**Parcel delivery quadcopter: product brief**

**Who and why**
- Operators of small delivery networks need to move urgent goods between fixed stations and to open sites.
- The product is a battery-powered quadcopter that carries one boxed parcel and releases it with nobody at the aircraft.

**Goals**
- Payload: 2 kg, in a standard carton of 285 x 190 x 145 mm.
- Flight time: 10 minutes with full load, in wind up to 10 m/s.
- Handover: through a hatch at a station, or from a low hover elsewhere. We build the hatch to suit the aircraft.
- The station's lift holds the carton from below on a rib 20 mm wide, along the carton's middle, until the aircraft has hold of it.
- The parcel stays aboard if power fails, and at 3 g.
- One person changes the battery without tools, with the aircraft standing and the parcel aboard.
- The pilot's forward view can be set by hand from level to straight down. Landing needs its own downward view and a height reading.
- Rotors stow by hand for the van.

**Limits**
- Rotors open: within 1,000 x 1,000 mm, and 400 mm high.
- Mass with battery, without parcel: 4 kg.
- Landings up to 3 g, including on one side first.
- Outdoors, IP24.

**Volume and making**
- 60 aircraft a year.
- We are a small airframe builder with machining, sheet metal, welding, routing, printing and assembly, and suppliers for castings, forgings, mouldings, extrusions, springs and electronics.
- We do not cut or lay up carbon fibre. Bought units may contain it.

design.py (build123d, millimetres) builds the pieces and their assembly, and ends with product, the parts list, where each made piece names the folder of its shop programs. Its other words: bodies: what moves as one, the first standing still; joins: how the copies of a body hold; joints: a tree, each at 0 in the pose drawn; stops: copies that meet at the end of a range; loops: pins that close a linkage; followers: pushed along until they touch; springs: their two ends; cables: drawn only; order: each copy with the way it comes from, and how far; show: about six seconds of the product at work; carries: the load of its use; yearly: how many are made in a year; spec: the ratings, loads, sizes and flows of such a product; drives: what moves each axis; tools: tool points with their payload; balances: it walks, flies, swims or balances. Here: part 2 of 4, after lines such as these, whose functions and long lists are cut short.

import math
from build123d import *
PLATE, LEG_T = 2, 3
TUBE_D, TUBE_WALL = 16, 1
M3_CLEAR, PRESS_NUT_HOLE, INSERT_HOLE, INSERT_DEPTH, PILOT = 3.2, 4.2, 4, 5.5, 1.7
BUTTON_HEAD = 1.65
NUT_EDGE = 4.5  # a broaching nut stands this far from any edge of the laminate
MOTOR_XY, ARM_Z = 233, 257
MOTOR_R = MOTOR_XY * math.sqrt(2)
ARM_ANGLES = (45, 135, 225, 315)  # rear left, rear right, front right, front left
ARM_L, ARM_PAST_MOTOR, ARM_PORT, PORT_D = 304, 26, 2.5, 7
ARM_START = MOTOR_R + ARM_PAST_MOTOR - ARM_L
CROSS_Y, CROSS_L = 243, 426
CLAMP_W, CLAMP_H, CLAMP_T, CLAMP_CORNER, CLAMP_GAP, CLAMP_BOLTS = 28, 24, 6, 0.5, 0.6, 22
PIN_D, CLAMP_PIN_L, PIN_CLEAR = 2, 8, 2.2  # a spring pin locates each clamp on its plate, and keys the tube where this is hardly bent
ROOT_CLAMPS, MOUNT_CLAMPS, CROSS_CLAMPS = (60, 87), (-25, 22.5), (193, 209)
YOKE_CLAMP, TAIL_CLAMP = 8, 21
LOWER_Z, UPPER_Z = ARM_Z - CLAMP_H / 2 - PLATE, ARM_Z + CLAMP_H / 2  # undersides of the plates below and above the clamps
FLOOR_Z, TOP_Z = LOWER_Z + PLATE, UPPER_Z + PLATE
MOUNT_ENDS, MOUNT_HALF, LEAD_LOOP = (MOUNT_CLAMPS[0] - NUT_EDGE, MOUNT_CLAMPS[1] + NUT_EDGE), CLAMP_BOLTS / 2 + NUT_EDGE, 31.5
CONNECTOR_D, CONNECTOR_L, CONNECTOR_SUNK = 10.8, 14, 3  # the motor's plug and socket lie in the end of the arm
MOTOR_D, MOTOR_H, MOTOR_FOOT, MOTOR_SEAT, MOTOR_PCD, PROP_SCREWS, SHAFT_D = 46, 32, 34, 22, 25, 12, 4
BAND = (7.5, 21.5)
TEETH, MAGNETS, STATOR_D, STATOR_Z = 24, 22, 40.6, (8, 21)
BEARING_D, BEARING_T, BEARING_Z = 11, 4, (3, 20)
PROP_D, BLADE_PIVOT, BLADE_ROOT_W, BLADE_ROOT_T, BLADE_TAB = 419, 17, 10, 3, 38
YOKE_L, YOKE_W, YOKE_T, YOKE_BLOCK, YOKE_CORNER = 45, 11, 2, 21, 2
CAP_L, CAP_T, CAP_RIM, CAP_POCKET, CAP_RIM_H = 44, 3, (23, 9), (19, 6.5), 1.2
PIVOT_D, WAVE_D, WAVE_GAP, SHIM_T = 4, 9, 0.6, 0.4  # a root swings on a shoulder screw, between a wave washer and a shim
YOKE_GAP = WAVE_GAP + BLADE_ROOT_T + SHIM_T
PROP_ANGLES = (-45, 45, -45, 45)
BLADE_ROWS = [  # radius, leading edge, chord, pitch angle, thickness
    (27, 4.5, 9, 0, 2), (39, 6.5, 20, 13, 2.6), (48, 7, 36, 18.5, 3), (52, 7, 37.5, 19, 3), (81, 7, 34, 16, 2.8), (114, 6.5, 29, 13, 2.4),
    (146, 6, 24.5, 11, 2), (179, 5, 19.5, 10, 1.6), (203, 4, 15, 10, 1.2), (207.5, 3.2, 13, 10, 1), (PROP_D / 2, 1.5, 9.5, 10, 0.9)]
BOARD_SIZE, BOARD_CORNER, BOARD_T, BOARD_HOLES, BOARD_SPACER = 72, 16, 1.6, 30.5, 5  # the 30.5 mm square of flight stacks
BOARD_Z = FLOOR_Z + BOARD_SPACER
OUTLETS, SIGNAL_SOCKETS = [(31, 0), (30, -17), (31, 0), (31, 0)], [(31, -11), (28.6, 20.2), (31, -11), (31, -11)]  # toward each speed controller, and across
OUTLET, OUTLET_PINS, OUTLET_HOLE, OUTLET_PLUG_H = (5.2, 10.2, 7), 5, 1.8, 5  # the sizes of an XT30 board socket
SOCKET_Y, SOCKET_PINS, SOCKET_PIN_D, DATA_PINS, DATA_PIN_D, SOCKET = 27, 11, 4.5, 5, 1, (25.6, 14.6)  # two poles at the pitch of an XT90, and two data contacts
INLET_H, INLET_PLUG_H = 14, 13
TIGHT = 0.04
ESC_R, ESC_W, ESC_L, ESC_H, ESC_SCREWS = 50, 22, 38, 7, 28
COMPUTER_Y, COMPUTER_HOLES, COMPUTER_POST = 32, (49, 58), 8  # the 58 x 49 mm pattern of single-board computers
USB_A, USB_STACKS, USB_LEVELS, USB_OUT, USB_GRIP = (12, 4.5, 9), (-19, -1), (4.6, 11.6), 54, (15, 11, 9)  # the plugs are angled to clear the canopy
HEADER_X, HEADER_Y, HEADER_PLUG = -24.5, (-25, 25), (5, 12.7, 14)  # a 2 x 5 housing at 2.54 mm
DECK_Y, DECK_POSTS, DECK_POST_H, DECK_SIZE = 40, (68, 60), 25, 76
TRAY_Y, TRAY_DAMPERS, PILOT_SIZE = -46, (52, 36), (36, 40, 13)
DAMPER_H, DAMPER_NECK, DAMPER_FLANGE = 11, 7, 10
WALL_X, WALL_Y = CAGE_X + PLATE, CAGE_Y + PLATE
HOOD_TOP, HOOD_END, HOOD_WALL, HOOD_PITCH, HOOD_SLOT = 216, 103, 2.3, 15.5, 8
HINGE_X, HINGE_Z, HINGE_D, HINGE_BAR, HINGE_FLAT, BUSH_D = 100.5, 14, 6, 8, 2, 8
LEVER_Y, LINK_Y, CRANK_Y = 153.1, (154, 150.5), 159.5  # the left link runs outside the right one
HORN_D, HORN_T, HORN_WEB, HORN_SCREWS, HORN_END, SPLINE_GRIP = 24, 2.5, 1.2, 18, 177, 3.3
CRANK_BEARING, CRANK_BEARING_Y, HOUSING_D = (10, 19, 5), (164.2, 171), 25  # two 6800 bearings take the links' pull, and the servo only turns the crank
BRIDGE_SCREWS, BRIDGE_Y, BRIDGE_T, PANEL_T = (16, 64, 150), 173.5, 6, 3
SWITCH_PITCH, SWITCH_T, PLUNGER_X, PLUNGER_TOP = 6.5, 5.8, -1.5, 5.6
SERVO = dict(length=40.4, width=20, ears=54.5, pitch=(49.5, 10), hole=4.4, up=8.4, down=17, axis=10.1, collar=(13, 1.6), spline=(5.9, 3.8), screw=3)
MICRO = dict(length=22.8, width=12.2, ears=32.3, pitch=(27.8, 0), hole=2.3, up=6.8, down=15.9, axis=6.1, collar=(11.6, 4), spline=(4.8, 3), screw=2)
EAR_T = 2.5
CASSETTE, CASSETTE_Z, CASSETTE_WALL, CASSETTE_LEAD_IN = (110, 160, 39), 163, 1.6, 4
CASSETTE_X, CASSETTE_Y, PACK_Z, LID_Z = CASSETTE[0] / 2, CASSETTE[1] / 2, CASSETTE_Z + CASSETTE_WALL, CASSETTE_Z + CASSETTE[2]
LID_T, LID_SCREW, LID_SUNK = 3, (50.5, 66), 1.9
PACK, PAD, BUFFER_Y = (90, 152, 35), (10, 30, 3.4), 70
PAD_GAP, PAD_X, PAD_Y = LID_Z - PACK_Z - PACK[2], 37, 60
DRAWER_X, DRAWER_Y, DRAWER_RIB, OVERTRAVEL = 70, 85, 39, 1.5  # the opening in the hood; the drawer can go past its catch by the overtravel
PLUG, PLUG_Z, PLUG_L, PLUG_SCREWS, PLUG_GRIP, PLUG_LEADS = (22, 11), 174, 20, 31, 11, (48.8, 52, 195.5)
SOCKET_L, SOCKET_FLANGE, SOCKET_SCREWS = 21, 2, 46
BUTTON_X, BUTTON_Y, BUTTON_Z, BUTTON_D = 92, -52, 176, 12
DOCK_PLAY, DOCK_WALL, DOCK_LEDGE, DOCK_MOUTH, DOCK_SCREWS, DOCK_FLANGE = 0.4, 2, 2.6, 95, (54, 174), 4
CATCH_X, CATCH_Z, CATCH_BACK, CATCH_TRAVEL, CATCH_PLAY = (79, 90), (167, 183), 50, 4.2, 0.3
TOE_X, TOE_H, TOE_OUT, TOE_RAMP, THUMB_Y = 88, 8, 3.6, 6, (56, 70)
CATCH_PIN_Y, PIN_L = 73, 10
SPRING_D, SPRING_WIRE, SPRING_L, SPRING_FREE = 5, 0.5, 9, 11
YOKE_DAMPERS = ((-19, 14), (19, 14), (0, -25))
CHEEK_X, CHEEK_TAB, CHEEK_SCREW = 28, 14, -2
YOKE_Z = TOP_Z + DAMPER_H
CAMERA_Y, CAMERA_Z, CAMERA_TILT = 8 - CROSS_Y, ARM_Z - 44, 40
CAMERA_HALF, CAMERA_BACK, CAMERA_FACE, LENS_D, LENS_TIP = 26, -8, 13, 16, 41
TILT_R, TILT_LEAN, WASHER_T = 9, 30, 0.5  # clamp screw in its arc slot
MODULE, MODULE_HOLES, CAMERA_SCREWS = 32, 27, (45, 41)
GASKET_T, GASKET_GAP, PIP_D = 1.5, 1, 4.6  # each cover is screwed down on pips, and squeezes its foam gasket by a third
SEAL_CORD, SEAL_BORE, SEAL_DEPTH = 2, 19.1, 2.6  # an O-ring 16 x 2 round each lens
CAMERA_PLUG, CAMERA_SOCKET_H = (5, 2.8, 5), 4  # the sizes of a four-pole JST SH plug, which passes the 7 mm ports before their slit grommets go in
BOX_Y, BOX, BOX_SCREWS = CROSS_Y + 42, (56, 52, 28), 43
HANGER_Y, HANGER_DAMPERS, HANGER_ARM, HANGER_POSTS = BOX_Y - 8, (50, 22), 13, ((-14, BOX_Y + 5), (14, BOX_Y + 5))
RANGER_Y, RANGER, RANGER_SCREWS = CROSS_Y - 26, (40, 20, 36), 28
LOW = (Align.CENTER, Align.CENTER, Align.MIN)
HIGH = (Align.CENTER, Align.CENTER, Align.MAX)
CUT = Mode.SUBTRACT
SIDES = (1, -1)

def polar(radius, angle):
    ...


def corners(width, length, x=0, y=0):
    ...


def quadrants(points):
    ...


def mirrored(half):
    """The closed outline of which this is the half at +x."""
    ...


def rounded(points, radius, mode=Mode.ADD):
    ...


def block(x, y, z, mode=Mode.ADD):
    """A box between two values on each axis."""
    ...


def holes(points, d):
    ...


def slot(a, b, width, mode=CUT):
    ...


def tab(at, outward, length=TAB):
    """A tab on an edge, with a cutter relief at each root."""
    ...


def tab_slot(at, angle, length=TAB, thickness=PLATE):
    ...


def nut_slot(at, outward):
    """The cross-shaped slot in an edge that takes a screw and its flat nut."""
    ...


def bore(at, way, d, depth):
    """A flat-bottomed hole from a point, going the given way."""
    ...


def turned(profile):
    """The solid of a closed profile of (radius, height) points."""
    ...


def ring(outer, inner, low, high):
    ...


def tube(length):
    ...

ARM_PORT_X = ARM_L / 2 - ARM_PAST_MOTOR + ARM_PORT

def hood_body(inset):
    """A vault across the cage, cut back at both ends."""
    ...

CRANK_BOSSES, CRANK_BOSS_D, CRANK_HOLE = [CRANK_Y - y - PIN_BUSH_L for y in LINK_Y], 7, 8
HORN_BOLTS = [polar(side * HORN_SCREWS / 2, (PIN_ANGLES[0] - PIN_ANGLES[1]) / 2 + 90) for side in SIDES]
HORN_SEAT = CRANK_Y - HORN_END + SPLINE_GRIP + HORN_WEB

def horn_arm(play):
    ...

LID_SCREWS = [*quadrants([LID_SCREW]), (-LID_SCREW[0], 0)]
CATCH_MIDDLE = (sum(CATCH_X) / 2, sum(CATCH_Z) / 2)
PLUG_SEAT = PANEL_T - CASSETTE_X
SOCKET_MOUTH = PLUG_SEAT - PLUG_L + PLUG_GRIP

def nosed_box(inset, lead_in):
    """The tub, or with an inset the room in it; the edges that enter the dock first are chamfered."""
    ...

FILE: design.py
def make_cassette():
    """In place: a tub for the pack, and on four ribs a front that continues the hood, with a hand hole, the catch's guide and the button's seat."""
    wall, play, middle = CASSETTE_WALL, CATCH_PLAY, PACK_Z + PACK[2] / 2
    with BuildPart() as drawer:
        block((DRAWER_X + OVERTRAVEL + 0.3, WALL_X), (-DRAWER_Y, DRAWER_Y), (CASSETTE_Z, HOOD_TOP))
        add(hood_body(HOOD_WALL), mode=CUT)
        with BuildSketch(Plane((72, 0, 190), x_dir=(0, 1, 0), z_dir=(1, 0, 1))):
            for k in range(-4, 5):
                slot((k * HOOD_PITCH, -8), (k * HOOD_PITCH, 3), HOOD_SLOT, Mode.ADD)
        extrude(amount=25, mode=CUT)
        for y in (CASSETTE_Y, DRAWER_RIB):
            for side in SIDES:
                with BuildSketch(Plane.XZ.offset(side * (y - wall / 2))):
                    Polygon((CASSETTE_X - 1, CASSETTE_Z), (WALL_X, CASSETTE_Z), (WALL_X, LID_Z - 2), (CASSETTE_X - 1, LID_Z - 2), align=None)
                    with Locations((CASSETTE_X + 11, middle)):
                        RectangleRounded(15, 25, 5, mode=CUT)
                extrude(amount=wall / 2, both=True)
        block((CATCH_X[0] - play - wall, CATCH_X[1] + play + wall), (DRAWER_RIB, CASSETTE_Y), (CATCH_Z[0] - play - wall, CATCH_Z[1] + play + wall))
        block((CATCH_MIDDLE[0] - 4, CATCH_MIDDLE[0] + 4), (CATCH_PIN_Y - 4, CASSETTE_Y), (CASSETTE_Z, CATCH_Z[0]))
        with Locations(Plane((BUTTON_X - PANEL_T, BUTTON_Y, BUTTON_Z), z_dir=(1, 0, 0))):
            Cylinder(BUTTON_D / 2 + 4.5, 15, align=LOW)
        add(hood_body(0), mode=Mode.INTERSECT)
        bore((BUTTON_X, BUTTON_Y, BUTTON_Z), (1, 0, 0), BUTTON_D + 5, 15)  # sunk, so that nothing presses it by chance
        bore((BUTTON_X, BUTTON_Y, BUTTON_Z), (-1, 0, 0), BUTTON_D + 0.3, PANEL_T)
        with BuildSketch(Plane.YZ.offset(WALL_X)):
            with Locations((0, BUTTON_Z + 1)):
                RectangleRounded(2 * DRAWER_RIB - 10, 18, 8)
            with Locations(((sum(THUMB_Y) - CATCH_TRAVEL) / 2, CATCH_MIDDLE[1])):
                RectangleRounded(THUMB_Y[1] - THUMB_Y[0] + CATCH_TRAVEL + 1, 13, 3)
        extrude(amount=CATCH_X[1] - 3 - WALL_X, mode=CUT)
        block((CATCH_X[0] - play, CATCH_X[1] + play), (CATCH_BACK - CATCH_TRAVEL, CASSETTE_Y), (CATCH_Z[0] - play, CATCH_Z[1] + play), CUT)
        bore((CATCH_MIDDLE[0], CATCH_BACK, CATCH_MIDDLE[1]), (0, -1, 0), SPRING_D + 0.6, SPRING_L)
        bore((CATCH_MIDDLE[0], CATCH_PIN_Y, CASSETTE_Z), (0, 0, 1), PIN_D - 0.2, PIN_L)

        add(nosed_box(0, CASSETTE_LEAD_IN))
        add(nosed_box(wall, CASSETTE_LEAD_IN - 0.8), mode=CUT)
        for x, y in quadrants([LID_SCREW]):  # ribs that carry the side pads and the lid's screws
            pad = math.copysign(PACK[0] / 2 + PAD_GAP, x)
            block((pad, pad + math.copysign(wall, x)), (y - PAD[0] / 2, y + PAD[0] / 2), (PACK_Z, LID_Z))
            block((pad, math.copysign(CASSETTE_X - 1, x)), (y - 2.5, y + 2.5), (PACK_Z + 2, LID_Z))
        block((1 - CASSETTE_X, PLUG_SEAT), (-SOCKET_SCREWS / 2, SOCKET_SCREWS / 2), (CASSETTE_Z + CASSETTE_LEAD_IN, LID_Z))  # the plug's panel
        block((PLUG_SEAT, 3 - LID_SCREW[0]), (-3, 3), (LID_Z - 9, LID_Z))
        for x, y in LID_SCREWS:
            bore((x, y, LID_Z), (0, 0, -1), PILOT, 7)
        with BuildSketch(Plane.YZ.offset(PLUG_SEAT)):
            with Locations((0, PLUG_Z)):
                RectangleRounded(PLUG[0] + 0.6, PLUG[1] + 0.6, 2.3)
                with Locations((-PLUG_SCREWS / 2, 0), (PLUG_SCREWS / 2, 0)):
                    Circle(M3_CLEAR / 2)
        extrude(amount=-PANEL_T, mode=CUT)
        for side, places in ((1, (-48, -24, 0, 24, 48)), (-1, (-48, 48))):  # cooling windows
            with BuildSketch(Plane.YZ.offset(side * CASSETTE_X)):
                with Locations(*[(y, middle) for y in places]):
                    RectangleRounded(18, 26, 3)
            extrude(amount=-side * wall, mode=CUT)
        with BuildSketch(Plane.XZ):
            with Locations((0, middle)), GridLocations(21, 0, 3, 1):
                RectangleRounded(16, 26, 3)
        extrude(amount=CASSETTE_Y, both=True, mode=CUT)
        with BuildSketch(Plane.XY.offset(CASSETTE_Z)):
            with GridLocations(40, 36, 2, 4):
                RectangleRounded(32, 29, 6)
        extrude(amount=wall, mode=CUT)
    return drawer.part


def make_cassette_lid():
    with BuildPart() as lid:
        with BuildSketch() as outline:
            Rectangle(*CASSETTE[:2])
            chamfer(outline.vertices().group_by(Axis.X)[0], CASSETTE_LEAD_IN)
            with GridLocations(0, 50, 1, 2):
                RectangleRounded(84, 42, 8, mode=CUT)
        extrude(amount=LID_T)
        chamfer(lid.faces().sort_by(Axis.Z)[-1].outer_wire().edges(), LID_T / 2)
        with Locations(*[(x, y, LID_T) for x, y in LID_SCREWS]):
            CounterBoreHole(1.2, 2.3, LID_SUNK)
    return lid.part


def foam_pad(length):
    with BuildPart() as pad:
        Box(PAD[0], length, PAD[2], align=LOW)
    return pad.part


def make_battery_dock():
    """In place: two channels hang from the hub and guide the drawer over their whole length; a frame across their far ends carries the socket."""
    inner, outer = CASSETTE_Y + DOCK_PLAY, CASSETTE_Y + DOCK_PLAY + DOCK_WALL
    low, lip, back = CASSETTE_Z - DOCK_LEDGE, LID_Z + LID_T + DOCK_PLAY, SOCKET_MOUTH - SOCKET_FLANGE
    top, post, front = lip + DOCK_WALL, SOCKET_SCREWS / 2, DRAWER_X - 8
    with BuildPart() as dock:
        with BuildSketch(Plane.XZ.offset(-inner)):
            Polygon((back, low), (DOCK_MOUTH, low), (DOCK_MOUTH - 2, CATCH_Z[0] + TOE_H + 3), (front, top), (back, top), align=None)
            with Locations(*[(x, (low + top) / 2) for x in (-45, -10, 10, 45)]):
                RectangleRounded(16, 33, 5, mode=CUT)
        extrude(amount=-DOCK_WALL)
        block((CATCH_X[0] - 8, DOCK_MOUTH - 2), (inner, inner + 2 * DOCK_WALL), (low, CATCH_Z[0] + TOE_H + 3))  # the keeper
        with BuildSketch(Plane.XY.offset(low)):  # ledge, ties and brace
            Polygon((back - 6, 0), (back + 2, 0), (back + 2, post - 5), (-5, inner - 7), (DOCK_MOUTH - 9, inner - 7), (DOCK_MOUTH - 9, 0), (DOCK_MOUTH, 0), (DOCK_MOUTH, outer), (back, outer), (back - 6, post + 5), align=None)
            rounded([(back + 4, post + 6), (-17, inner - 7), (back + 4, inner - 7)], 3, CUT)
        extrude(amount=DOCK_LEDGE)
        with BuildSketch(Plane.XY.offset(lip)):  # lip and brace
            Polygon((back - 3, post - 5), (back + 2, post - 5), (-5, inner - 5), (front, inner - 5), (front, outer), (back, outer), (back - 3, post + 5), align=None)
            rounded([(back + 4, post + 6), (-16, inner - 5), (back + 4, inner - 5)], 3, CUT)
        extrude(amount=DOCK_WALL)
        with BuildSketch(Plane.XZ.offset(-post)):  # the socket's post
            Polygon((back - 6, low), (back, low), (back, top), (back - 3, top), (back - 6, top - 5), align=None)
        extrude(amount=5, both=True)
        bore((back, post, PLUG_Z), (-1, 0, 0), INSERT_HOLE, 6)
        block((-CASSETTE_X - PAD_GAP - DOCK_WALL, -CASSETTE_X - PAD_GAP), (BUFFER_Y - 6, outer), (low, top))  # seat of the buffer
        for x, y in corners(*DOCK_SCREWS)[::2]:  # hangers, open outward for the driver
            with BuildSketch(Plane.YZ.offset(x)):
                Polygon((inner, low), (outer, low), (y + 4.5, top - 12), (y + 4.5, LOWER_Z), (inner, LOWER_Z), align=None)
            extrude(amount=5.5, both=True)
            block((x - 3.7, x + 3.7), (outer, y + 5), (low, LOWER_Z - DOCK_FLANGE), CUT)
            bore((x, y, LOWER_Z), (0, 0, -1), M3_CLEAR + 0.2, DOCK_FLANGE)
        with BuildSketch(Plane.XY.offset(CASSETTE_Z)):  # flared mouth
            Polygon((TOE_X + 2, inner), (DOCK_MOUTH + 1, inner), (DOCK_MOUTH + 1, inner + 4.5), align=None)
        extrude(amount=top - CASSETTE_Z, mode=CUT)
        with BuildSketch(Plane.XZ):
            for x, z, way in ((DOCK_MOUTH, CASSETTE_Z, -1), (front, lip, 1)):
                with Locations((x, z)):
                    Polygon(*[(-3, 0), (0, 0), (0, way * 1.2)][::way], align=None)
        extrude(amount=-inner, mode=CUT)
        mirror(about=Plane.XZ)
        block((CATCH_X[0] - OVERTRAVEL - 0.5, TOE_X + CATCH_PLAY), (inner, outer + DOCK_WALL), (CATCH_Z[0] - 1, CATCH_Z[0] + TOE_H + 0.8), CUT)  # window for the catch's toe
    return dock.part


def make_battery_catch():
    """A sprung bolt, in place in the drawer's front; the ramp of its toe lets the drawer in, and a thumb in its pocket lets it out."""
    end, x = CASSETTE_Y - 0.2, CATCH_MIDDLE[0]
    with BuildPart() as catch:
        block(CATCH_X, (CATCH_BACK, end), CATCH_Z)
        with BuildSketch(Plane.XY.offset(CATCH_Z[0])):
            Polygon((CATCH_X[0], end), (TOE_X, end), (TOE_X, CASSETTE_Y + TOE_OUT), (CATCH_X[0] + TOE_RAMP, CASSETTE_Y + TOE_OUT), align=None)
        extrude(amount=TOE_H)
        with BuildSketch(Plane.YZ.offset(CATCH_X[1])):
            with Locations((sum(THUMB_Y) / 2, CATCH_MIDDLE[1])):
                RectangleRounded(THUMB_Y[1] - THUMB_Y[0], 13, 3)
        extrude(amount=-8, mode=CUT)
        with Locations(Plane((x, CATCH_BACK, CATCH_MIDDLE[1]), z_dir=(0, -1, 0))):
            Cylinder(SPRING_D / 2 - SPRING_WIRE - 0.2, 2, align=LOW)
        with BuildSketch(Plane.XY.offset(CATCH_Z[0])):
            slot((x, CATCH_PIN_Y + 0.15), (x, CATCH_PIN_Y + CATCH_TRAVEL + 0.15), PIN_D + 0.3, Mode.ADD)
        extrude(amount=CASSETTE_Z + PIN_L + 0.5 - CATCH_Z[0], mode=CUT)
    return catch.part


def make_catch_spring():
    return ring(SPRING_D, SPRING_D - 2 * SPRING_WIRE, 0, SPRING_L)


# ---------------------------------------------------------------- cameras

def make_yoke_base():
    with BuildPart() as plate:
        with BuildSketch():
            rounded(mirrored([(5, -32), (14, -14), (14, 4), (25.5, 9), (25.5, 20.5), (13, 20.5), (8, 16)]), 4)
            holes(corners(2 * YOKE_CLAMP, CLAMP_BOLTS), PRESS_NUT_HOLE)
            holes(YOKE_DAMPERS, DAMPER_NECK)
            slot((-5, 0), (5, 0), 9)
        extrude(amount=PLATE)
    return plate.part


def make_yoke_top():
    with BuildPart() as plate:
        with BuildSketch():
            rounded(mirrored([(5, -32), (8, -20), (14, -10), (CHEEK_X, -10), (CHEEK_X, 21), (14, 21), (11, 16.5)]), 1.8)
            holes(YOKE_DAMPERS, DAMPER_NECK)
            rounded(mirrored([(14, 1), (11, 13)]), 2, CUT)
            rounded(mirrored([(0, -18), (8, -6)]), 1.8, CUT)
            for side in SIDES:
                nut_slot((side * CHEEK_X, CHEEK_SCREW), 90 - side * 90)
                tab((side * CHEEK_X, CHEEK_TAB - 2), 90 - side * 90, 7)
        extrude(amount=PLATE)
    return plate.part


def make_cheek():
    """In the y-z plane; it hangs from the yoke in front of the cross tube and carries the camera's pivot."""
    level = YOKE_Z + PLATE / 2
    outline = [(20, 30.5), (-10, 30.5), (-11, 23), (-20, 15), (-20, -18), (12, -64), (21, -61), (20, -33), (8, -19), (-11, -12), (-11, 11), (0, 21), (20, 21)]  # from the tube's axis
    with BuildPart() as cheek:
        with BuildSketch():
            rounded([(y - CROSS_Y, z + ARM_Z) for y, z in outline], 2)
            tab_slot((CHEEK_TAB - 2 - CROSS_Y, level), 0, 7)
            holes([(CHEEK_SCREW - CROSS_Y, level)], M3_CLEAR)
            holes([(CAMERA_Y, CAMERA_Z)], 3.1)
            with Locations((CAMERA_Y, CAMERA_Z)):
                SlotArc(Edge.make_circle(TILT_R, start_angle=90 - TILT_LEAN, end_angle=180 - TILT_LEAN), 3.1, mode=CUT)
        extrude(amount=PLATE)
    return cheek.part


TILT_SCREWS = [(0, 0), polar(TILT_R, -TILT_LEAN)]
MODULE_BOLTS = [(side * MODULE_HOLES / 2, side * MODULE_HOLES / 2) for side in SIDES]
BOX_PIPS = [(side * BOX_SCREWS / 2, 0) for side in SIDES]
CAMERA_COVER_Z, CAMERA_SEAL_Z, BOX_SEAL_Z = CAMERA_BACK - GASKET_GAP, CAMERA_FACE - 4, 4.2 - BOX[2]


def lens_seat(z, way):
    """A boss inside the housing, with the lens's hole and the seat of its O-ring, which opens at z."""
    with Locations(Plane((0, 0, z), z_dir=(0, 0, way))):
        Cylinder(SEAL_BORE / 2 + 1.6, 3.5, align=LOW)
        Cylinder(SEAL_BORE / 2, SEAL_DEPTH, align=LOW, mode=CUT)
        Cone(SEAL_BORE / 2 + 0.6, SEAL_BORE / 2, 0.6, align=LOW, mode=CUT)
        Cylinder(LENS_D / 2 + 0.25, 10, align=LOW, mode=CUT)


def make_camera_case():
    """About the tilt axis (x), looking along z."""
    with BuildPart() as case:
        for inset, mode in ((0, Mode.ADD), (1.6, CUT)):
            for z, x, y in ((CAMERA_BACK, CHEEK_X, CAMERA_HALF), (3 - inset / 2, CHEEK_X, CAMERA_HALF), (CAMERA_FACE - inset, 20 + inset / 2, 19 + inset / 2)):
                with BuildSketch(Plane.XY.offset(z)):
                    Polygon(*mirrored([(x - inset - 3, inset - y), (x - inset, inset + 3 - y), (x - inset, y - inset - 3), (x - inset - 3, y - inset)]), align=None)
            loft(ruled=True, mode=mode)
        with Locations((0, 0, CAMERA_FACE)):
            Cone(12.5, 11, 2.5, align=LOW)
        lens_seat(CAMERA_SEAL_Z, 1)
        for x, y in corners(*CAMERA_SCREWS):
            block((x - math.copysign(3, x), x + math.copysign(2.5, x)), (y - math.copysign(3, y), y + math.copysign(4.5, y)), (CAMERA_BACK, 0))
            with Locations((x, y, CAMERA_BACK)):
                Cylinder(PIP_D / 2, GASKET_GAP, align=HIGH)
            bore((x, y, CAMERA_COVER_Z), (0, 0, 1), PILOT, 7)
        for x, y in corners(MODULE_HOLES, MODULE_HOLES):
            with Locations((x, y, 1.6)):
                Cylinder(2.6, CAMERA_FACE - 2.4, align=LOW)
            bore((x, y, 1.6), (0, 0, 1), PILOT, 7)
        for side in SIDES:
            block((side * (CHEEK_X - 7), side * (CHEEK_X - 1)), (-4, 12), (CAMERA_BACK, 3.5))
            for y, z in TILT_SCREWS:
                bore((side * CHEEK_X, y, z), (-side, 0, 0), INSERT_HOLE, INSERT_DEPTH)
    return case.part


def camera_cover(screw_hole, lead_hole):
    with BuildSketch() as cover:
        Polygon(*mirrored([(CHEEK_X - 3.3, -CAMERA_HALF), (CHEEK_X - 0.3, 3 - CAMERA_HALF), (CHEEK_X - 0.3, CAMERA_HALF - 3), (CHEEK_X - 3.3, CAMERA_HALF)]), align=None)
        holes(corners(*CAMERA_SCREWS), screw_hole)
        holes([(0, 0)], lead_hole)
    return cover.sketch


def make_camera_back():
    with BuildPart() as back:
        extrude(camera_cover(2.4, PORT_D), amount=PLATE)
    return back.part


def make_camera_gasket():
    with BuildPart() as gasket:
        extrude(camera_cover(PIP_D + 0.2, 40), amount=GASKET_T)
    return gasket.part


def make_tail_top():
    with BuildPart() as plate:
        with BuildSketch():
            RectangleRounded(2 * (TAIL_CLAMP + NUT_EDGE), 2 * MOUNT_HALF, 3)
            holes(corners(2 * TAIL_CLAMP, CLAMP_BOLTS), PRESS_NUT_HOLE)
            for side in SIDES:
                rounded([(side * 5, 0), (side * 21, -7.5), (side * 21, 7.5)], 1.8, CUT)
                rounded([(0, side * 2.5), (-17, side * 12), (17, side * 12)], 1.8, CUT)
        extrude(amount=PLATE)
    return plate.part


FORK_X = [(HANGER_DAMPERS[0] + side * HANGER_ARM) / 2 for side in (-1, 1)]
FORK_Y = [HANGER_Y + side * (HANGER_DAMPERS[1] + HANGER_ARM) / 2 for side in (-1, 1)]


def make_tail_plate():
    with BuildPart() as plate:
        with BuildSketch():
            rounded(mirrored([(20, RANGER_Y - 10), (25.5, CROSS_Y - 16), (25.5, FORK_Y[0] - 6), (FORK_X[1], FORK_Y[0]), (FORK_X[1], FORK_Y[1]), (FORK_X[0], FORK_Y[1]), (FORK_X[0], FORK_Y[0] + 8)]), 3)
            holes([*corners(2 * TAIL_CLAMP, CLAMP_BOLTS, y=CROSS_Y), *[(side * RANGER_SCREWS / 2, RANGER_Y) for side in SIDES]], M3_CLEAR)
            holes([(side * TAIL_CLAMP, CROSS_Y) for side in SIDES], PIN_CLEAR)
            holes(corners(*HANGER_DAMPERS, y=HANGER_Y), DAMPER_NECK)
            with Locations((0, CROSS_Y + 2)):
                RectangleRounded(28, 30, 5, mode=CUT)
        extrude(amount=PLATE)
    return plate.part


def make_box_hanger():
    """It stands on the dampers, and the box hangs from it through the tail plate's fork."""
    with BuildPart() as hanger:
        with BuildSketch():
            rounded(mirrored([(FORK_X[0], FORK_Y[1] - 9), (FORK_X[0], FORK_Y[0]), (FORK_X[1], FORK_Y[0]), (FORK_X[1], FORK_Y[1])]), 4)
            holes(corners(*HANGER_DAMPERS, y=HANGER_Y), DAMPER_NECK)
            holes(HANGER_POSTS, M3_CLEAR)
        extrude(amount=PLATE)
    return hanger.part


BOX_MODULE_Z = -13


def make_rear_box():
    """Its rim lies on z = 0; the landing camera looks down through the floor."""
    width, length, height = BOX
    with BuildPart() as box:
        for inset, mode in ((0, Mode.ADD), (1.6, CUT)):
            for z, taper in ((0, 2), (-4, 0), (7 - height + inset / 2, 0), (inset - height, 6 - inset / 2)):
                x, y = width / 2 - inset - taper, length / 2 - inset - taper
                with BuildSketch(Plane.XY.offset(z)):
                    Polygon(*mirrored([(x - 2, -y), (x, 2 - y), (x, y - 2), (x - 2, y)]), align=None)
            loft(ruled=True, mode=mode)
        lens_seat(BOX_SEAL_Z, -1)
        for x, y in BOX_PIPS:
            block((x - math.copysign(3, x), math.copysign(width / 2 - 2.5, x)), (-3, 3), (-9, 0))
            with Locations((x, y, 0)):
                Cylinder(PIP_D / 2, GASKET_GAP, align=LOW)
            bore((x, y, GASKET_GAP), (0, 0, -1), PILOT, 7)
        for x, y in corners(MODULE_HOLES, MODULE_HOLES):
            with Locations((x, y, BOX_MODULE_Z)):
                Cylinder(2.6, height + BOX_MODULE_Z - 1, align=HIGH)
            bore((x, y, BOX_MODULE_Z), (0, 0, -1), PILOT, 7)
    return box.part


def make_box_lid():
    with BuildPart() as lid:
        with BuildSketch():
            RectangleRounded(BOX[0] - 3, BOX[1] - 3, 3)
            holes([(x, y - BOX_Y) for x, y in HANGER_POSTS], M3_CLEAR)
            holes(BOX_PIPS, 2.4)
            holes([(0, 0)], PORT_D)
        extrude(amount=PLATE)
    return lid.part


def make_box_gasket():
    with BuildPart() as gasket:
        with BuildSketch():
            RectangleRounded(BOX[0] - 3, BOX[1] - 3, 3)
            RectangleRounded(BOX_SCREWS - 8.5, BOX[1] - 12, 3, mode=CUT)
            holes(BOX_PIPS, PIP_D + 0.2)
        extrude(amount=GASKET_T)
    return gasket.part


# ---------------------------------------------------------------- avionics carriers

def in_bay(k, along, across):
    """A point given toward the speed controller of that number, and across."""
    return tuple(round(a + b, 3) for a, b in zip(polar(along, 90 * k), polar(across, 90 * k + 90)))


POLES, DATA_CONTACTS = [(side * SOCKET_PINS / 2, 0) for side in SIDES], [(0, side * DATA_PINS / 2) for side in SIDES]


def make_power_board():
    with BuildPart() as board:
        with BuildSketch() as outline:
            Rectangle(BOARD_SIZE, BOARD_SIZE)
            chamfer(outline.vertices(), BOARD_CORNER)
            holes(corners(BOARD_HOLES, BOARD_HOLES), M3_CLEAR)
            with Locations((0, SOCKET_Y)):
                holes(POLES, SOCKET_PIN_D + 0.2)
                holes(DATA_CONTACTS, DATA_PIN_D + 0.2)
            holes([in_bay(k, u, v + side * OUTLET_PINS / 2) for k, (u, v) in enumerate(OUTLETS) for side in SIDES], OUTLET_HOLE)
        extrude(amount=BOARD_T)
    return board.part


def make_autopilot_tray():
    with BuildPart() as tray:
        with BuildSketch():
            RectangleRounded(TRAY_DAMPERS[0] + 13, TRAY_DAMPERS[1] + 13, 6.5)
            holes(corners(*TRAY_DAMPERS), DAMPER_NECK)
            for side in SIDES:
                slot((side * 26, -6), (side * 26, 6), 6)
        extrude(amount=PLATE)
    return tray.part


def make_avionics_deck():
    with BuildPart() as deck:
        with BuildSketch():
            RectangleRounded(DECK_SIZE, DECK_SIZE - 4, 4)
            holes(corners(*DECK_POSTS), M3_CLEAR)
            with Locations((HEADER_X, 2 - DECK_SIZE / 2)):  # the header's plug stands through this notch
                RectangleRounded(HEADER_PLUG[0] + 3, 36, 2, mode=CUT)
        extrude(amount=PLATE)
    return deck.part


# ---------------------------------------------------------------- propeller

PROP_BOLTS, BLADE_BOLTS = ([(side * r, 0) for side in SIDES] for r in (PROP_SCREWS / 2, BLADE_PIVOT))


def make_propeller_yoke():
    with BuildPart() as yoke:
        with BuildSketch():
            SlotOverall(YOKE_L, YOKE_W)
        extrude(amount=YOKE_T)
        with BuildSketch(Plane.XY.offset(YOKE_T)):
            RectangleRounded(YOKE_BLOCK, YOKE_W, YOKE_CORNER)
        extrude(amount=YOKE_GAP)
        Hole(SHAFT_D / 2 + 0.05)
        with Locations(*PROP_BOLTS):
            Hole(M3_CLEAR / 2)
        with Locations(*BLADE_BOLTS):
            Hole(PIVOT_D / 2)
    return yoke.part


def make_propeller_cap():
    with BuildPart() as cap:
        with BuildSketch():
            SlotOverall(CAP_L, YOKE_W - 1)
        extrude(amount=CAP_T)
        with BuildSketch(Plane.XY.offset(CAP_T)):
            SlotOverall(*CAP_RIM)
            SlotOverall(*CAP_POCKET, mode=CUT)
        extrude(amount=CAP_RIM_H)
        with Locations(*PROP_BOLTS):
            Hole(M3_CLEAR / 2)
        with Locations(*BLADE_BOLTS):
            Hole(1.5)
    return cap.part


def blade(hand):
    """About its pivot, reaching along x; hand 1 turns anticlockwise."""
    sections = []
    for radius, lead, chord, angle, thick in BLADE_ROWS:
        def point(along, up):
            a, b = polar(along * chord, angle), polar(up * thick, angle)
            return Vector(radius - BLADE_PIVOT, hand * (lead - a[0] - b[1]), BLADE_ROOT_T / 2 - a[1] + b[0])
        camber = min(angle / 8, 1) * 0.45
        upper = [point(0, 0), point(0.08, 0.3 + camber / 2), point(0.35, 0.5 + camber), point(0.7, 0.35 + camber * 0.8), point(1, 0.1)]
        lower = [point(1, -0.1), point(0.7, camber * 0.8 - 0.35), point(0.35, camber - 0.5), point(0.08, camber / 2 - 0.3), point(0, 0)]
        sections.append(Wire([Edge.make_spline(upper, parameters=[0, 0.13, 0.38, 0.7, 1]), Edge.make_line(upper[-1], lower[0]), Edge.make_spline(lower, parameters=[0, 0.3, 0.62, 0.87, 1])]))
    with BuildPart() as wing:
        with BuildSketch():
            Circle(BLADE_ROOT_W / 2)
            Polygon(*[(x, y) for y, x in mirrored([(BLADE_ROOT_W / 2, 0), (BLADE_ROOT_W / 2, 10), (BLADE_ROOT_W / 2 - 1, BLADE_TAB - BLADE_PIVOT)])][::-1], align=None)
            Circle(PIVOT_D / 2 + 0.02, mode=CUT)
        extrude(amount=BLADE_ROOT_T)
        add(Solid.make_loft(sections, ruled=True))
    return wing.part


def make_anticlockwise_blade():
    return blade(1)


def make_clockwise_blade():
    return blade(-1)


# ---------------------------------------------------------------- motor, bought as one unit

LEAD_Z, LEAD_PITCH = 2.6, 2.8
MOTOR_BOLTS = [polar(MOTOR_PCD / 2, 45 + 90 * k) for k in range(4)]


def make_motor_base():
    r, seat = MOTOR_D / 2, BEARING_D / 2
    with BuildPart() as base:
        add(turned([(seat, 0), (MOTOR_FOOT / 2, 0), (r, 5), (r, 7), (r - 2, 7), (r - 3, 4.5), (8.5, 4.5), (8.5, STATOR_Z[0]), (7, STATOR_Z[0]), (7, BEARING_Z[1] + BEARING_T), (seat, BEARING_Z[1] + BEARING_T),
                    (seat, BEARING_Z[1]), (seat - 0.7, BEARING_Z[1]), (seat - 0.7, BEARING_Z[0] + BEARING_T), (seat, BEARING_Z[0] + BEARING_T)]))
        with Locations(*MOTOR_BOLTS):
            Hole(1.5)
        block((14, r), (-4.5, 4.5), (1, 4.3), CUT)  # where the leads come out
    return base.part


def stator_section():
    with BuildSketch() as section:
        Circle(STATOR_D / 2)
        Circle(STATOR_D / 2 - 1.2, mode=CUT)
        with PolarLocations(STATOR_D / 2, TEETH, 180 / TEETH):
            Rectangle(4, 1.4, mode=CUT)
        with PolarLocations(15.3, TEETH):
            Rectangle(8.6, 1.6)
        Circle(12)
        Circle(7, mode=CUT)
    return section.sketch

def make_motor_stator():
    with BuildPart() as stator:
        with BuildSketch(Plane.XY.offset(STATOR_Z[0])):
            add(stator_section())
        extrude(amount=STATOR_Z[1] - STATOR_Z[0])
    return stator.part


def make_motor_winding():
    low, high = STATOR_Z
    with BuildPart() as winding:
        add(turned([(12, low - 1), (13, low - 2.2), (18, low - 2.2), (19, low - 1), (19, high + 1), (18, high + 2.2), (13, high + 2.2), (12, high + 1)]))
        with Locations((0, 0, low)), PolarLocations(15.5, TEETH):
            Box(9, 1.6, high - low, align=LOW, mode=CUT)
        with Locations((0, 0, high - 2)), PolarLocations(15.5, TEETH, 180 / TEETH):
            Box(9, 0.5, 5, align=LOW, mode=CUT)
    return winding.part


def make_motor_bearing():
    with BuildPart() as bearing:
        add(ring(BEARING_D, SHAFT_D, 0, BEARING_T))
        for z in (0, BEARING_T - 0.3):
            add(ring(9.4, 5.8, z, z + 0.3), mode=CUT)
    return bearing.part


def make_motor_bell():
    r = MOTOR_D / 2
    with BuildPart() as bell:
        add(turned([(SHAFT_D / 2, 24.1), (2.9, 24.1), (2.9, 25.5), (8.5, 25.5), (8.5, 29.8), (10.5, 29.8), (r - 2, 23.2), (r - 2, BAND[1]), (r, BAND[1]), (r, 24), (MOTOR_SEAT / 2, MOTOR_H), (SHAFT_D / 2, MOTOR_H)]))
        with BuildSketch(Plane.XY.offset(22.5)):
            with PolarLocations(0, 6):
                rounded([(11.6, -2.2), (19.6, -7.8), (20.6, 0), (19.6, 7.8), (11.6, 2.2)], 1.5)
        extrude(amount=10, mode=CUT)
        for x, y in PROP_BOLTS:
            bore((x, y, MOTOR_H), (0, 0, -1), 3, 5.5)
    return bell.part


def make_motor_band():
    return ring(MOTOR_D - 0.4, MOTOR_D - 2.2, *BAND)


def make_motor_magnets():
    with BuildPart() as magnets:
        with BuildSketch(Plane.XY.offset(BAND[0] + 0.5)):
            Circle(MOTOR_D / 2 - 1.1)
            Circle(STATOR_D / 2 + 0.3, mode=CUT)
            with PolarLocations(STATOR_D / 2, MAGNETS):
                Rectangle(2.6, 1.2, mode=CUT)
        extrude(amount=STATOR_Z[1] - STATOR_Z[0])
    return magnets.part


def make_motor_shaft():
    r = SHAFT_D / 2
    return turned([(0, 1), (r - 0.02, 1), (r - 0.02, 2.3), (1.6, 2.3), (1.6, 2.9), (r - 0.02, 2.9), (r - 0.02, 24.1), (r, 24.1), (r, MOTOR_H + 3.6), (r - 0.4, MOTOR_H + 4), (0, MOTOR_H + 4)])


def make_motor_circlip():
    with BuildPart() as clip:
        add(ring(7, 3.2, 2.3, 2.9))
        block((0, 4), (-1.3, 1.3), (2, 3), CUT)
    return clip.part


# ---------------------------------------------------------------- servos and switches

def servo_case(size):
    middle = size["axis"] - size["length"] / 2
    with BuildPart() as case:
        with BuildSketch(Plane.XY.offset(-size["down"])):
            with Locations((middle, 0)):
                RectangleRounded(size["length"], size["width"], size["width"] / 20)
        extrude(amount=size["up"] + size["down"])
        with BuildSketch():
            with Locations((middle, 0)):
                RectangleRounded(size["ears"], size["width"], size["width"] / 12)
            holes(sorted(set(corners(*size["pitch"], x=middle))), size["hole"])
        extrude(amount=EAR_T)
        with Locations((0, 0, size["up"])):
            Cylinder(size["collar"][0] / 2, size["collar"][1], align=LOW)
        bore((0, 0, size["up"] + size["collar"][1]), (0, 0, -1), size["spline"][0] + 0.1, 4)
    return case.part


def servo_output(size):
    (d, height), collar = size["spline"], size["up"] + size["collar"][1]
    with BuildPart() as output:
        with Locations((0, 0, collar - 3.9)):
            Cylinder(d / 2, height + 3.9, align=LOW)
        bore((0, 0, collar + height), (0, 0, -1), size["screw"], 6)
    return output.part


def make_release_horn():
    """A hub shaft on the release servo's 25 teeth: a flange with a pilot for the crank, which lies on z = 0, and a journal for the two bearings."""
    journal, shoulder, end = (CRANK_BEARING[0] + 0.002) / 2, CRANK_Y - CRANK_BEARING_Y[0], CRANK_Y - HORN_END  # j6, a light push through both inner rings
    with BuildPart() as horn:
        add(turned([(0, end), (journal - 0.5, end), (journal, end + 0.5), (journal, shoulder), (journal + 1, shoulder), (journal + 1, -HORN_T), (HORN_D / 2, -HORN_T), (HORN_D / 2, 0),
                    (CRANK_HOLE / 2 - 0.02, 0), (CRANK_HOLE / 2 - 0.02, 1.7), (CRANK_HOLE / 2 - 0.3, 2), (0, 2)]))
        bore((0, 0, end), (0, 0, 1), SERVO["spline"][0], SPLINE_GRIP)
        bore((0, 0, HORN_SEAT), (0, 0, 1), 6, -end)
        with Locations((0, 0), *HORN_BOLTS):
            Hole(M3_CLEAR / 2)
    return horn.part


def make_latch_horn():
    with BuildPart() as horn:
        extrude(horn_arm(0), amount=HORN_WEB)
        add(ring(7.2, MICRO["spline"][0], -2.5, 0))
        Hole(1.1)
    return horn.part


def make_switch_case():
    with BuildPart() as case:
        block((-6.4, 6.4), (-1.5, 5), (0, SWITCH_T))
        block((-6.2, 6.2), (-5, -1.5), (0.8, SWITCH_T - 0.8))  # the leads are potted in
        with Locations((-SWITCH_PITCH / 2, 0), (SWITCH_PITCH / 2, 0)):
            Hole(1.12)
        bore((PLUNGER_X, 5, SWITCH_T / 2), (0, -1, 0), 1.7, 2.3)
    return case.part


def make_switch_plunger():
    with BuildPart() as plunger:
        with Locations(Plane((PLUNGER_X, PLUNGER_TOP, SWITCH_T / 2), z_dir=(0, 1, 0))):
            Cylinder(0.8, 2.4, align=HIGH)
        fillet(plunger.edges().group_by(Axis.Y)[-1], 0.5)
    return plunger.part


def make_arming_button():
    """A sealed 12 mm panel button; its bezel bears on z = 0."""
    with BuildPart() as button:
        add(turned([(0, 2.5), (4.5, 2.5), (4.5, 1.5), (6.2, 1.5), (7, 0.7), (7, 0), (BUTTON_D / 2, 0), (BUTTON_D / 2, -10), (5, -10), (5, -13), (0, -13)]))
        for side in SIDES:
            block((side * 2.2, side * 2.8), (-1.2, 1.2), (-16, -13))
    return button.part


# ---------------------------------------------------------------- electronics, bought as units

HEADER_BASE, HEADER_PINS, HEADER_PLUG_Y = 4.1, 3.2, HEADER_Y[0] + HEADER_PLUG[1] / 2


def make_speed_controller():
    with BuildPart() as esc:
        with BuildSketch():
            RectangleRounded(ESC_W, ESC_L, 2)
        extrude(amount=ESC_H)
        with Locations((6, 0, ESC_H)), GridLocations(2.6, 0, 4, 1):  # fins
            Box(1.2, ESC_L - 6, 4, align=LOW)
        for side in SIDES:
            bore((0, side * ESC_SCREWS / 2, 0), (0, 0, 1), 3, 5)
    return esc.part


def make_battery_pack():
    x, y, z = PLUG_LEADS
    with BuildPart() as pack:
        Box(*PACK, align=LOW)
        fillet(pack.edges().filter_by(Axis.Y), 3)
        with Locations((0, 0, PACK[2] / 2)), Locations(*[(side * PACK[0] / 2, 0, k * PACK[2] / 6) for side in SIDES for k in range(-2, 3)]):  # six cells
            Box(1.6, PACK[1], 0.8, mode=CUT)
        for side in SIDES:  # where the leads leave
            block((-x - 3.2, 4 - PACK[0] / 2), (side * y, side * (y + 6)), (z - PACK_Z - 8, PACK[2]))
    return pack.part


def plug_nose(length):
    """The nose of both heavy plugs, from z = 0."""
    with BuildPart() as nose:
        with BuildSketch():
            RectangleRounded(*PLUG, 2)
        extrude(amount=length)
        chamfer(nose.edges().group_by(Axis.Z)[-1], 1)
    return nose.part


def make_battery_plug():
    """Its flange bears on z = 0, inside the drawer's wall."""
    with BuildPart() as plug:
        add(plug_nose(PLUG_L))
        block((-PLUG_SCREWS / 2 - 4, PLUG_SCREWS / 2 + 4), (-PLUG[1] / 2, PLUG[1] / 2), (-4, 0))
        block((-PLUG[0] / 2, PLUG[0] / 2), (-PLUG[1] / 2, PLUG[1] / 2), (-6, 0))
        for side in SIDES:
            bore((side * PLUG_SCREWS / 2, 0, 0), (0, 0, -1), 3, 4)
        for points, d in ((POLES, SOCKET_PIN_D), (DATA_CONTACTS, DATA_PIN_D)):
            for x, y in points:
                bore((x, y, PLUG_L), (0, 0, -1), d, PLUG_GRIP + OVERTRAVEL)
    return plug.part


def make_battery_socket():
    """Its mouth lies on z = 0; its contacts float 0.5 each way, and the plug's nose stays clear of its floor."""
    depth = PLUG_GRIP + OVERTRAVEL
    with BuildPart() as socket:
        with BuildSketch():
            RectangleRounded(SOCKET[0] + 0.6, SOCKET[1] + 0.6, 3)
        extrude(amount=SOCKET_L)
        with BuildSketch():
            RectangleRounded(SOCKET_SCREWS + 8, SOCKET[1] + 0.6, 3)
            holes([(side * SOCKET_SCREWS / 2, 0) for side in SIDES], M3_CLEAR)
        extrude(amount=SOCKET_FLANGE)
        with BuildSketch():
            RectangleRounded(PLUG[0] + 1, PLUG[1] + 1, 2)
        extrude(amount=depth, mode=CUT)
        chamfer(socket.faces().sort_by(Axis.Z)[0].inner_wires().sort_by(SortBy.LENGTH)[-1].edges(), 0.8)
        for points, d, tip in ((POLES, SOCKET_PIN_D, 2), (DATA_CONTACTS, DATA_PIN_D, 5)):  # the data contacts part first, and the pack switches off
            with Locations(*points):
                add(turned([(0, tip), (d / 4, tip), (d / 2 - 0.02, tip + d / 3), (d / 2 - 0.02, depth), (0, depth)]))
    return socket.part


def make_power_inlet():
    """It hangs under the power board, which lies on z = 0, by its soldered pins."""
    with BuildPart() as inlet:
        with BuildSketch():
            RectangleRounded(*SOCKET, 3)
        extrude(amount=-INLET_H)
        with BuildSketch(Plane.XY.offset(-INLET_H)):
            RectangleRounded(PLUG[0], PLUG[1] - TIGHT, 2)
        extrude(amount=PLUG_GRIP, mode=CUT)
        for points, d in ((POLES, SOCKET_PIN_D), (DATA_CONTACTS, DATA_PIN_D)):
            with Locations(*points):
                Cylinder(d / 2, BOARD_T + 1.5, align=LOW)
    return inlet.part


def make_inlet_plug():
    with BuildPart() as plug:
        add(plug_nose(PLUG_GRIP - 0.5))
        with BuildSketch():
            RectangleRounded(*SOCKET, 1.5)
        extrude(amount=-INLET_PLUG_H)
    return plug.part


def keyed_outline(width, length):
    """Two corners at one end are cut off, so that the plug enters one way round only."""
    with BuildSketch() as outline:
        Rectangle(width, length)
        chamfer(outline.vertices().group_by(Axis.Y)[0], width / 4)
    return outline.sketch


def make_controller_socket():
    width, length, height = OUTLET
    with BuildPart() as socket:
        extrude(keyed_outline(width, length), amount=height)
        extrude(Pos(0, 0, height) * keyed_outline(width - 1.2 - TIGHT, length - 1.2), amount=-5, mode=CUT)
        with GridLocations(0, OUTLET_PINS, 1, 2):
            Cylinder(OUTLET_HOLE / 2 - 0.1, BOARD_T + 1, align=HIGH)
    return socket.part


def make_controller_plug():
    width, length, height = OUTLET
    with BuildPart() as plug:
        Box(width, length, OUTLET_PLUG_H, align=LOW)
        extrude(keyed_outline(width - 1.2, length - 1.2), amount=-4.5)
    return plug.part


def make_motor_connector():
    """Plug and socket, mated; the pair is drawn out of the arm by the motor's leads to be parted."""
    r, seam = CONNECTOR_D / 2, -CONNECTOR_L / 2
    return turned([(0, -CONNECTOR_L), (r - 0.6, -CONNECTOR_L), (r, 0.6 - CONNECTOR_L), (r, seam - 0.3), (r - 0.3, seam), (r, seam + 0.3), (r, 0), (0, 0)])


def make_usb_plug():
    """Its shell enters toward -z, and its lead leaves toward +y."""
    width, length, reach = USB_GRIP
    with BuildPart() as plug:
        block((-width / 2, width / 2), (-3.3, reach), (0.5, length + 0.5))
        fillet(plug.edges().filter_by(Axis.X).group_by(Axis.Z)[-1], 3)
        block((-USB_A[0] / 2, USB_A[0] / 2), (-USB_A[1] / 2, USB_A[1] / 2), (-USB_A[2], 0.5))
    return plug.part


def small_plug(size):
    with BuildPart() as plug:
        Box(*size, align=LOW)
    return plug.part


def make_header_plug():
    with BuildPart() as plug:
        Box(*HEADER_PLUG, align=LOW)
        Box(HEADER_PINS - TIGHT, HEADER_PLUG[1] - 2, 6, align=LOW, mode=CUT)
    return plug.part


def make_autopilot():
    with BuildPart() as pilot:
        Box(*PILOT_SIZE, align=LOW)
        fillet(pilot.edges().filter_by(Axis.Z), 3)
        chamfer(pilot.edges().group_by(Axis.Z)[-1], 1)
        with Locations((0, PILOT_SIZE[1] / 2, 6)), GridLocations(9.5, 0, 3, 1):  # keyed sockets
            Box(8, 2, 7, mode=CUT)
        with Locations((PILOT_SIZE[0] / 2, 6, 6)):
            Box(2, 8, 4, mode=CUT)
    return pilot.part


def make_computer():
    """About the middle of its four holes."""
    with BuildPart() as computer:
        with BuildSketch():
            with Locations((0, 10)):
                RectangleRounded(56, 85, 3)
            holes(corners(*COMPUTER_HOLES), 2.75)
        extrude(amount=1.6)
        for x in USB_STACKS:
            block((x - 7, x + 7), (36, USB_OUT), (1.6, 15))
            with Locations(*[(x, USB_OUT - USB_A[2] / 2, z) for z in USB_LEVELS]):
                Box(USB_A[0], USB_A[2], USB_A[1] - TIGHT, mode=CUT)
        block((10, 26), (33, USB_OUT), (1.6, 14))  # network
        block((HEADER_X - 2.5, HEADER_X + 2.5), HEADER_Y, (1.6, HEADER_BASE))
        for y in ((HEADER_Y[0] + 1, HEADER_Y[0] + HEADER_PLUG[1] - 1), (HEADER_Y[0] + HEADER_PLUG[1] + 1, HEADER_Y[1] - 1)):  # its rows of pins
            block((HEADER_X - HEADER_PINS / 2, HEADER_X + HEADER_PINS / 2), y, (HEADER_BASE, HEADER_BASE + 6))
        block((-3, 12), (-11, 4), (1.6, 3.5))
        with Locations((4.5, -3.5, 3.5)), GridLocations(3.4, 0, 5, 1):  # the processor's heat sink
            Box(1.2, 15, 6, align=LOW)
    return computer.part


def module(width, length, shield):
    """A small board with a shield can, on an adhesive pad."""
    with BuildPart() as unit:
        with BuildSketch():
            RectangleRounded(width, length, 1.5)
        extrude(amount=2.5)
        with BuildSketch(Plane.XY.offset(2.5)):
            RectangleRounded(*shield[:2], 1)
        extrude(amount=shield[2])
    return unit.part


def make_lte_antenna():
    with BuildPart() as antenna:
        Box(10, 44, 0.6, align=LOW)
    return antenna.part


def camera_module(tip):
    """The board's back lies on z = 0, and the lens in its M12 x 0.5 holder looks along z."""
    with BuildPart() as camera:
        with BuildSketch():
            RectangleRounded(MODULE, MODULE, 2)
            holes(corners(MODULE_HOLES, MODULE_HOLES), 2.4)
        extrude(amount=1.6)
        block((-8.5, 8.5), (-8.5, 8.5), (1.6, 6))
        Box(CAMERA_PLUG[0] + 1.2, CAMERA_PLUG[1] + 1.2, CAMERA_SOCKET_H, align=HIGH)
        with Locations((0, 0, -1)):
            Box(CAMERA_PLUG[0], CAMERA_PLUG[1] - TIGHT, CAMERA_PLUG[2], align=HIGH, mode=CUT)
        r = LENS_D / 2
        add(turned([(0, 6), (r, 6), (r, tip - 0.6), (r - 0.6, tip), (r - 1.8, tip), (r - 3.5, tip - 2), (0, tip - 1)]))
    return camera.part


def make_rangefinder():
    width, length, height = RANGER
    with BuildPart() as ranger:
        Box(width, length, height - 8, align=HIGH)
        chamfer(ranger.edges().filter_by(Axis.Z), 2.5)
        for side in SIDES:
            with Locations((side * 10, 0, 0)):
                Cylinder(9, height, align=HIGH)
            bore((side * 10, 0, -height), (0, 0, 1), 15, 2)
            bore((side * RANGER_SCREWS / 2, 0, 0), (0, 0, -1), 3, 6)
            skin = (side * (width / 2 - 0.6), side * width / 2)  # the stepped seam between the halves of its case
            block(skin, (-4, length / 2), (-7, -6), CUT)
            block(skin, (-4, -3), (8 - height, -6), CUT)
    return ranger.part


# ---------------------------------------------------------------- standard parts

def keyed(profile, key, top, depth):
    """A turned screw with its hexagon socket."""
    with BuildPart() as screw:
        add(turned(profile))
        with BuildSketch(Plane.XY.offset(top)):
            RegularPolygon(key / 2, 6, major_radius=False)
        extrude(amount=-depth, mode=CUT)
    return screw.part


def shank(d, length):
    return [(0, -length), (0.38 * d, -length), (d / 2, 0.12 * d - length), (d / 2, 0)]


def cap_screw(d, length):
    head, key = {2: (3.8, 1.5), 3: (5.5, 2.5)}[d]
    return keyed([*shank(d, length), (head / 2, 0), (head / 2, 0.9 * d), (0.45 * head, d), (0, d)], key, d, d / 2)


def button_screw(d, length):
    head, height, key = {2.5: (4.7, 1.4, 1.5), 3: (5.7, BUTTON_HEAD, 2)}[d]
    return keyed([*shank(d, length), (head / 2, 0), (head / 2, 0.15 * height), (0.455 * head, 0.4 * height), (0.22 * head, height), (0, height)], key, height, 0.65 * height)


def tapping_screw(d, length):
    head, height = {2.2: (4.2, 1.83), 2.9: (5.5, 2.41)}[d]
    with BuildPart() as screw:
        add(turned([(0, -length), (0.1 * d, -length), (d / 2, 0.8 * d - length), (d / 2, 0), (head / 2, 0), (head / 2, 0.58 * height), (head / 3, height), (0, height)]))
        with Locations((0, 0, height)):
            Box(d, d / 4, height / 2, align=HIGH, mode=CUT)
            Box(d / 4, d, height / 2, align=HIGH, mode=CUT)
    return screw.part


def hexagon(flats, height, d):
    with BuildPart() as nut:
        with BuildSketch():
            RegularPolygon(flats / 2, 6, major_radius=False)
            Circle(d / 2, mode=CUT)
        extrude(amount=height)
    return nut.part


def flat_nut(size, d):
    with BuildPart() as nut:
        Box(*size, align=LOW)
        Hole(d / 2)
    return nut.part


def make_press_nut():
    shank = PRESS_NUT_HOLE / 2 + 0.03
    return turned([(1.5, -1.5), (shank - 0.2, -1.5), (shank, -1.2), (shank, 0), (2.78, 0), (2.78, 1.5), (1.5, 1.5)])


def make_blade_screw():
    """Its shoulder is drawn tight against the cap, so that the root swings on a plain shank and the thread carries no blade."""
    r, shoulder = PIVOT_D / 2 - 0.01, YOKE_T + YOKE_GAP
    return keyed([(0, -shoulder - CAP_T), (1.2, -shoulder - CAP_T), (1.5, 0.3 - shoulder - CAP_T), (1.5, -shoulder), (r, -shoulder), (r, 0), (3.25, 0), (3.25, 1.2), (2.95, 1.5), (0, 1.5)], 2, 1.5, 1.8)


def make_thumb_screw():
    """Its collar lifts the knurled head clear of the pivot screw beside it."""
    return turned([*shank(3, 6), (3, 0), (3, 5), (5.6, 5), (6, 5.4), (6, 7.1), (5.6, 7.5), (0, 7.5)])


def make_blade_washer():
    return ring(WAVE_D, PIVOT_D + 0.3, 0, WAVE_GAP)


def make_lens_seal():
    with BuildPart() as seal:
        Torus((LENS_D + SEAL_CORD) / 2, SEAL_CORD / 2)
    return seal.part


def make_lead_grommet():
    """It sits in a cover that lies on z = 0, and grips the lead."""
    r = PORT_D / 2
    return turned([(1.1, -1), (r + 0.4, -1), (r + 0.9, 0), (r, 0), (r, PLATE), (r + 0.9, PLATE), (r + 0.4, PLATE + 1), (1.1, PLATE + 1)])


def make_damper():
    """A hollow silicone ball with a neck and a flange at each end; it stands on a plate at z = 0."""
    neck, flange = DAMPER_NECK / 2, DAMPER_FLANGE / 2
    half = [(2.2, -PLATE - 1.4), (flange - 0.7, -PLATE - 1.4), (flange, -PLATE), (neck, -PLATE), (neck, 0), (flange, 0), (flange + 1, 3)]
    return turned([*half, *[(r, DAMPER_H - z) for r, z in half[::-1]], (2.2, DAMPER_H - 1.5), (4.5, DAMPER_H / 2), (2.2, 1.5)])


def make_end_grommet():
    inside = TUBE_D / 2 - TUBE_WALL
    return turned([(5.3, -7), (inside - 0.4, -7), (inside + 0.25, -6), (inside + 0.25, 0), (TUBE_D / 2 + 0.4, 0), (TUBE_D / 2, 1), (5.8, 1), (5.3, 0.3)])


def make_hinge_bush():
    return turned([(HINGE_D / 2, -3), (BUSH_D / 2 - 0.3, -3), (BUSH_D / 2 + 0.03, -2.7), (BUSH_D / 2 + 0.03, 0), (6, 0), (6, 1), (HINGE_D / 2, 1)])


def spring_pin(length):
    r = PIN_D / 2
    with BuildPart() as pin:
        add(turned([(0.6 * r, 0), (0.8 * r, 0), (r, -0.45), (r, 0.45 - length), (0.8 * r, -length), (0.6 * r, -length)]))
        block((-0.12 * r, 0.12 * r), (-PIN_D, 0), (-length, 0), CUT)
    return pin.part


def make_port_grommet():
    """As it sits in a port: the tube runs along x, and the flanges follow its wall."""
    inside = TUBE_D / 2 - TUBE_WALL
    with BuildPart() as grommet:
        with BuildSketch(Plane.YZ):
            Circle(TUBE_D / 2 + 0.8)
            Circle(inside - 0.8, mode=CUT)
        extrude(amount=PORT_D, both=True)
        Cylinder(PORT_D / 2 + 1, TUBE_D, align=LOW, mode=Mode.INTERSECT)
        extrude(tube(2 * PORT_D), amount=2 * PORT_D, mode=CUT)
        with BuildPart():
            extrude(tube(2 * PORT_D), amount=2 * PORT_D)
            Cylinder(PORT_D / 2, TUBE_D, align=LOW, mode=Mode.INTERSECT)
        Cylinder(PORT_D / 2 - 0.7, TUBE_D, align=LOW, mode=CUT)
    return grommet.part


# ---------------------------------------------------------------- places

UP, DOWN, LEFT, RIGHT, AFT, FORE = (0, 0, 1), (0, 0, -1), (1, 0, 0), (-1, 0, 0), (0, 1, 0), (0, -1, 0)


def at(point, z=UP, x=None):
    """A place with its z axis, and its x axis if that matters."""
    return Location(Plane(point, z_dir=z, x_dir=x or (AFT if abs(z[0]) > 0.9 else LEFT)))


def level(points, height, z=UP):
    return [at((x, y, height), z) for x, y in points]


def upright(x, thickness=PLATE):
    """A plate in the y-z plane, centred on x."""
    return at((x - thickness / 2, 0, 0), LEFT, AFT)


def across(y, z=0):
    """A plate in the x-z plane, centred on y."""
    return at((0, y + PLATE / 2, z), FORE, LEFT)


ARMS = [Location((0, 0, ARM_Z), angle) for angle in ARM_ANGLES]
ARM_TUBES = [arm * Pos(ARM_START + ARM_L / 2, 0, 0) * Rot(180 * (k % 2), 0, 0) for k, arm in enumerate(ARMS)]  # each port faces its cross tube
PORTS = [arm * at((ARM_PORT_X, 0, 0), AFT) for arm in ARM_TUBES] + [at((0, side * CROSS_Y, ARM_Z), way) for side in SIDES for way in (AFT, FORE)]
QUARTERS = [(1, 1), (-1, 1), (-1, -1), (1, -1)]
MOTORS = [Location((i * MOTOR_XY, j * MOTOR_XY, TOP_Z), angle) for (i, j), angle in zip(QUARTERS, ARM_ANGLES)]
ROTORS = [Location((i * MOTOR_XY, j * MOTOR_XY, TOP_Z), angle) for (i, j), angle in zip(QUARTERS, PROP_ANGLES)]
PIVOTS = [rotor * Rot(0, 0, turn) * Pos(BLADE_PIVOT, 0, MOTOR_H + YOKE_T) for rotor in ROTORS for turn in (0, 180)]
BLADES = [pivot * Pos(0, 0, WAVE_GAP) for pivot in PIVOTS]
CAP_Z = MOTOR_H + YOKE_T + YOKE_GAP
CONNECTOR_R = MOTOR_R + ARM_PAST_MOTOR - CONNECTOR_SUNK
CONNECTORS = [arm * at((CONNECTOR_R, 0, 0), LEFT) for arm in ARMS]
BOARD_TOP, BAYS = BOARD_Z + BOARD_T, [Rot(0, 0, angle - 45) for angle in ARM_ANGLES]
OUTLET_SEATS = [bay * Pos(*outlet, BOARD_TOP) for bay, outlet in zip(BAYS, OUTLETS)]


def mounts(z):
    return [at((i * MOTOR_XY, j * MOTOR_XY, z + PLATE * (i != j)), (0, 0, i * j), (i, 0, 0)) for i, j in QUARTERS]


ALONG = at((0, 0, 0), LEFT, AFT)
TUBE_ENDS = [arm * at((r, 0, 0), way) for arm in ARMS for r, way in ((ARM_START + ARM_L, LEFT), (ARM_START, RIGHT))] + [at((i * CROSS_L / 2, j * CROSS_Y, ARM_Z), (i, 0, 0)) for i, j in QUARTERS]
CLAMPS = [arm * Pos(r, 0, 0) * ALONG for arm in ARMS for r in ROOT_CLAMPS]  # 1 to 8 in the hub
CLAMPS += [arm * Pos(MOTOR_R + u, 0, 0) * ALONG for arm in ARMS for u in MOUNT_CLAMPS]  # 9 to 16 under the motors
CLAMPS += [Pos(i * x, j * CROSS_Y, ARM_Z) * ALONG for i, j in QUARTERS for x in CROSS_CLAMPS]  # 17 to 24 at the ends of the cross tubes
CLAMPS += [Pos(side * x, y, ARM_Z) * ALONG for x, y in ((TAIL_CLAMP, CROSS_Y), (YOKE_CLAMP, -CROSS_Y)) for side in SIDES]  # 25 to 28 in their middles
BOLT_XY = [tuple((clamp * Pos(side * CLAMP_BOLTS / 2, 0, 0)).position)[:2] for clamp in CLAMPS for side in SIDES]
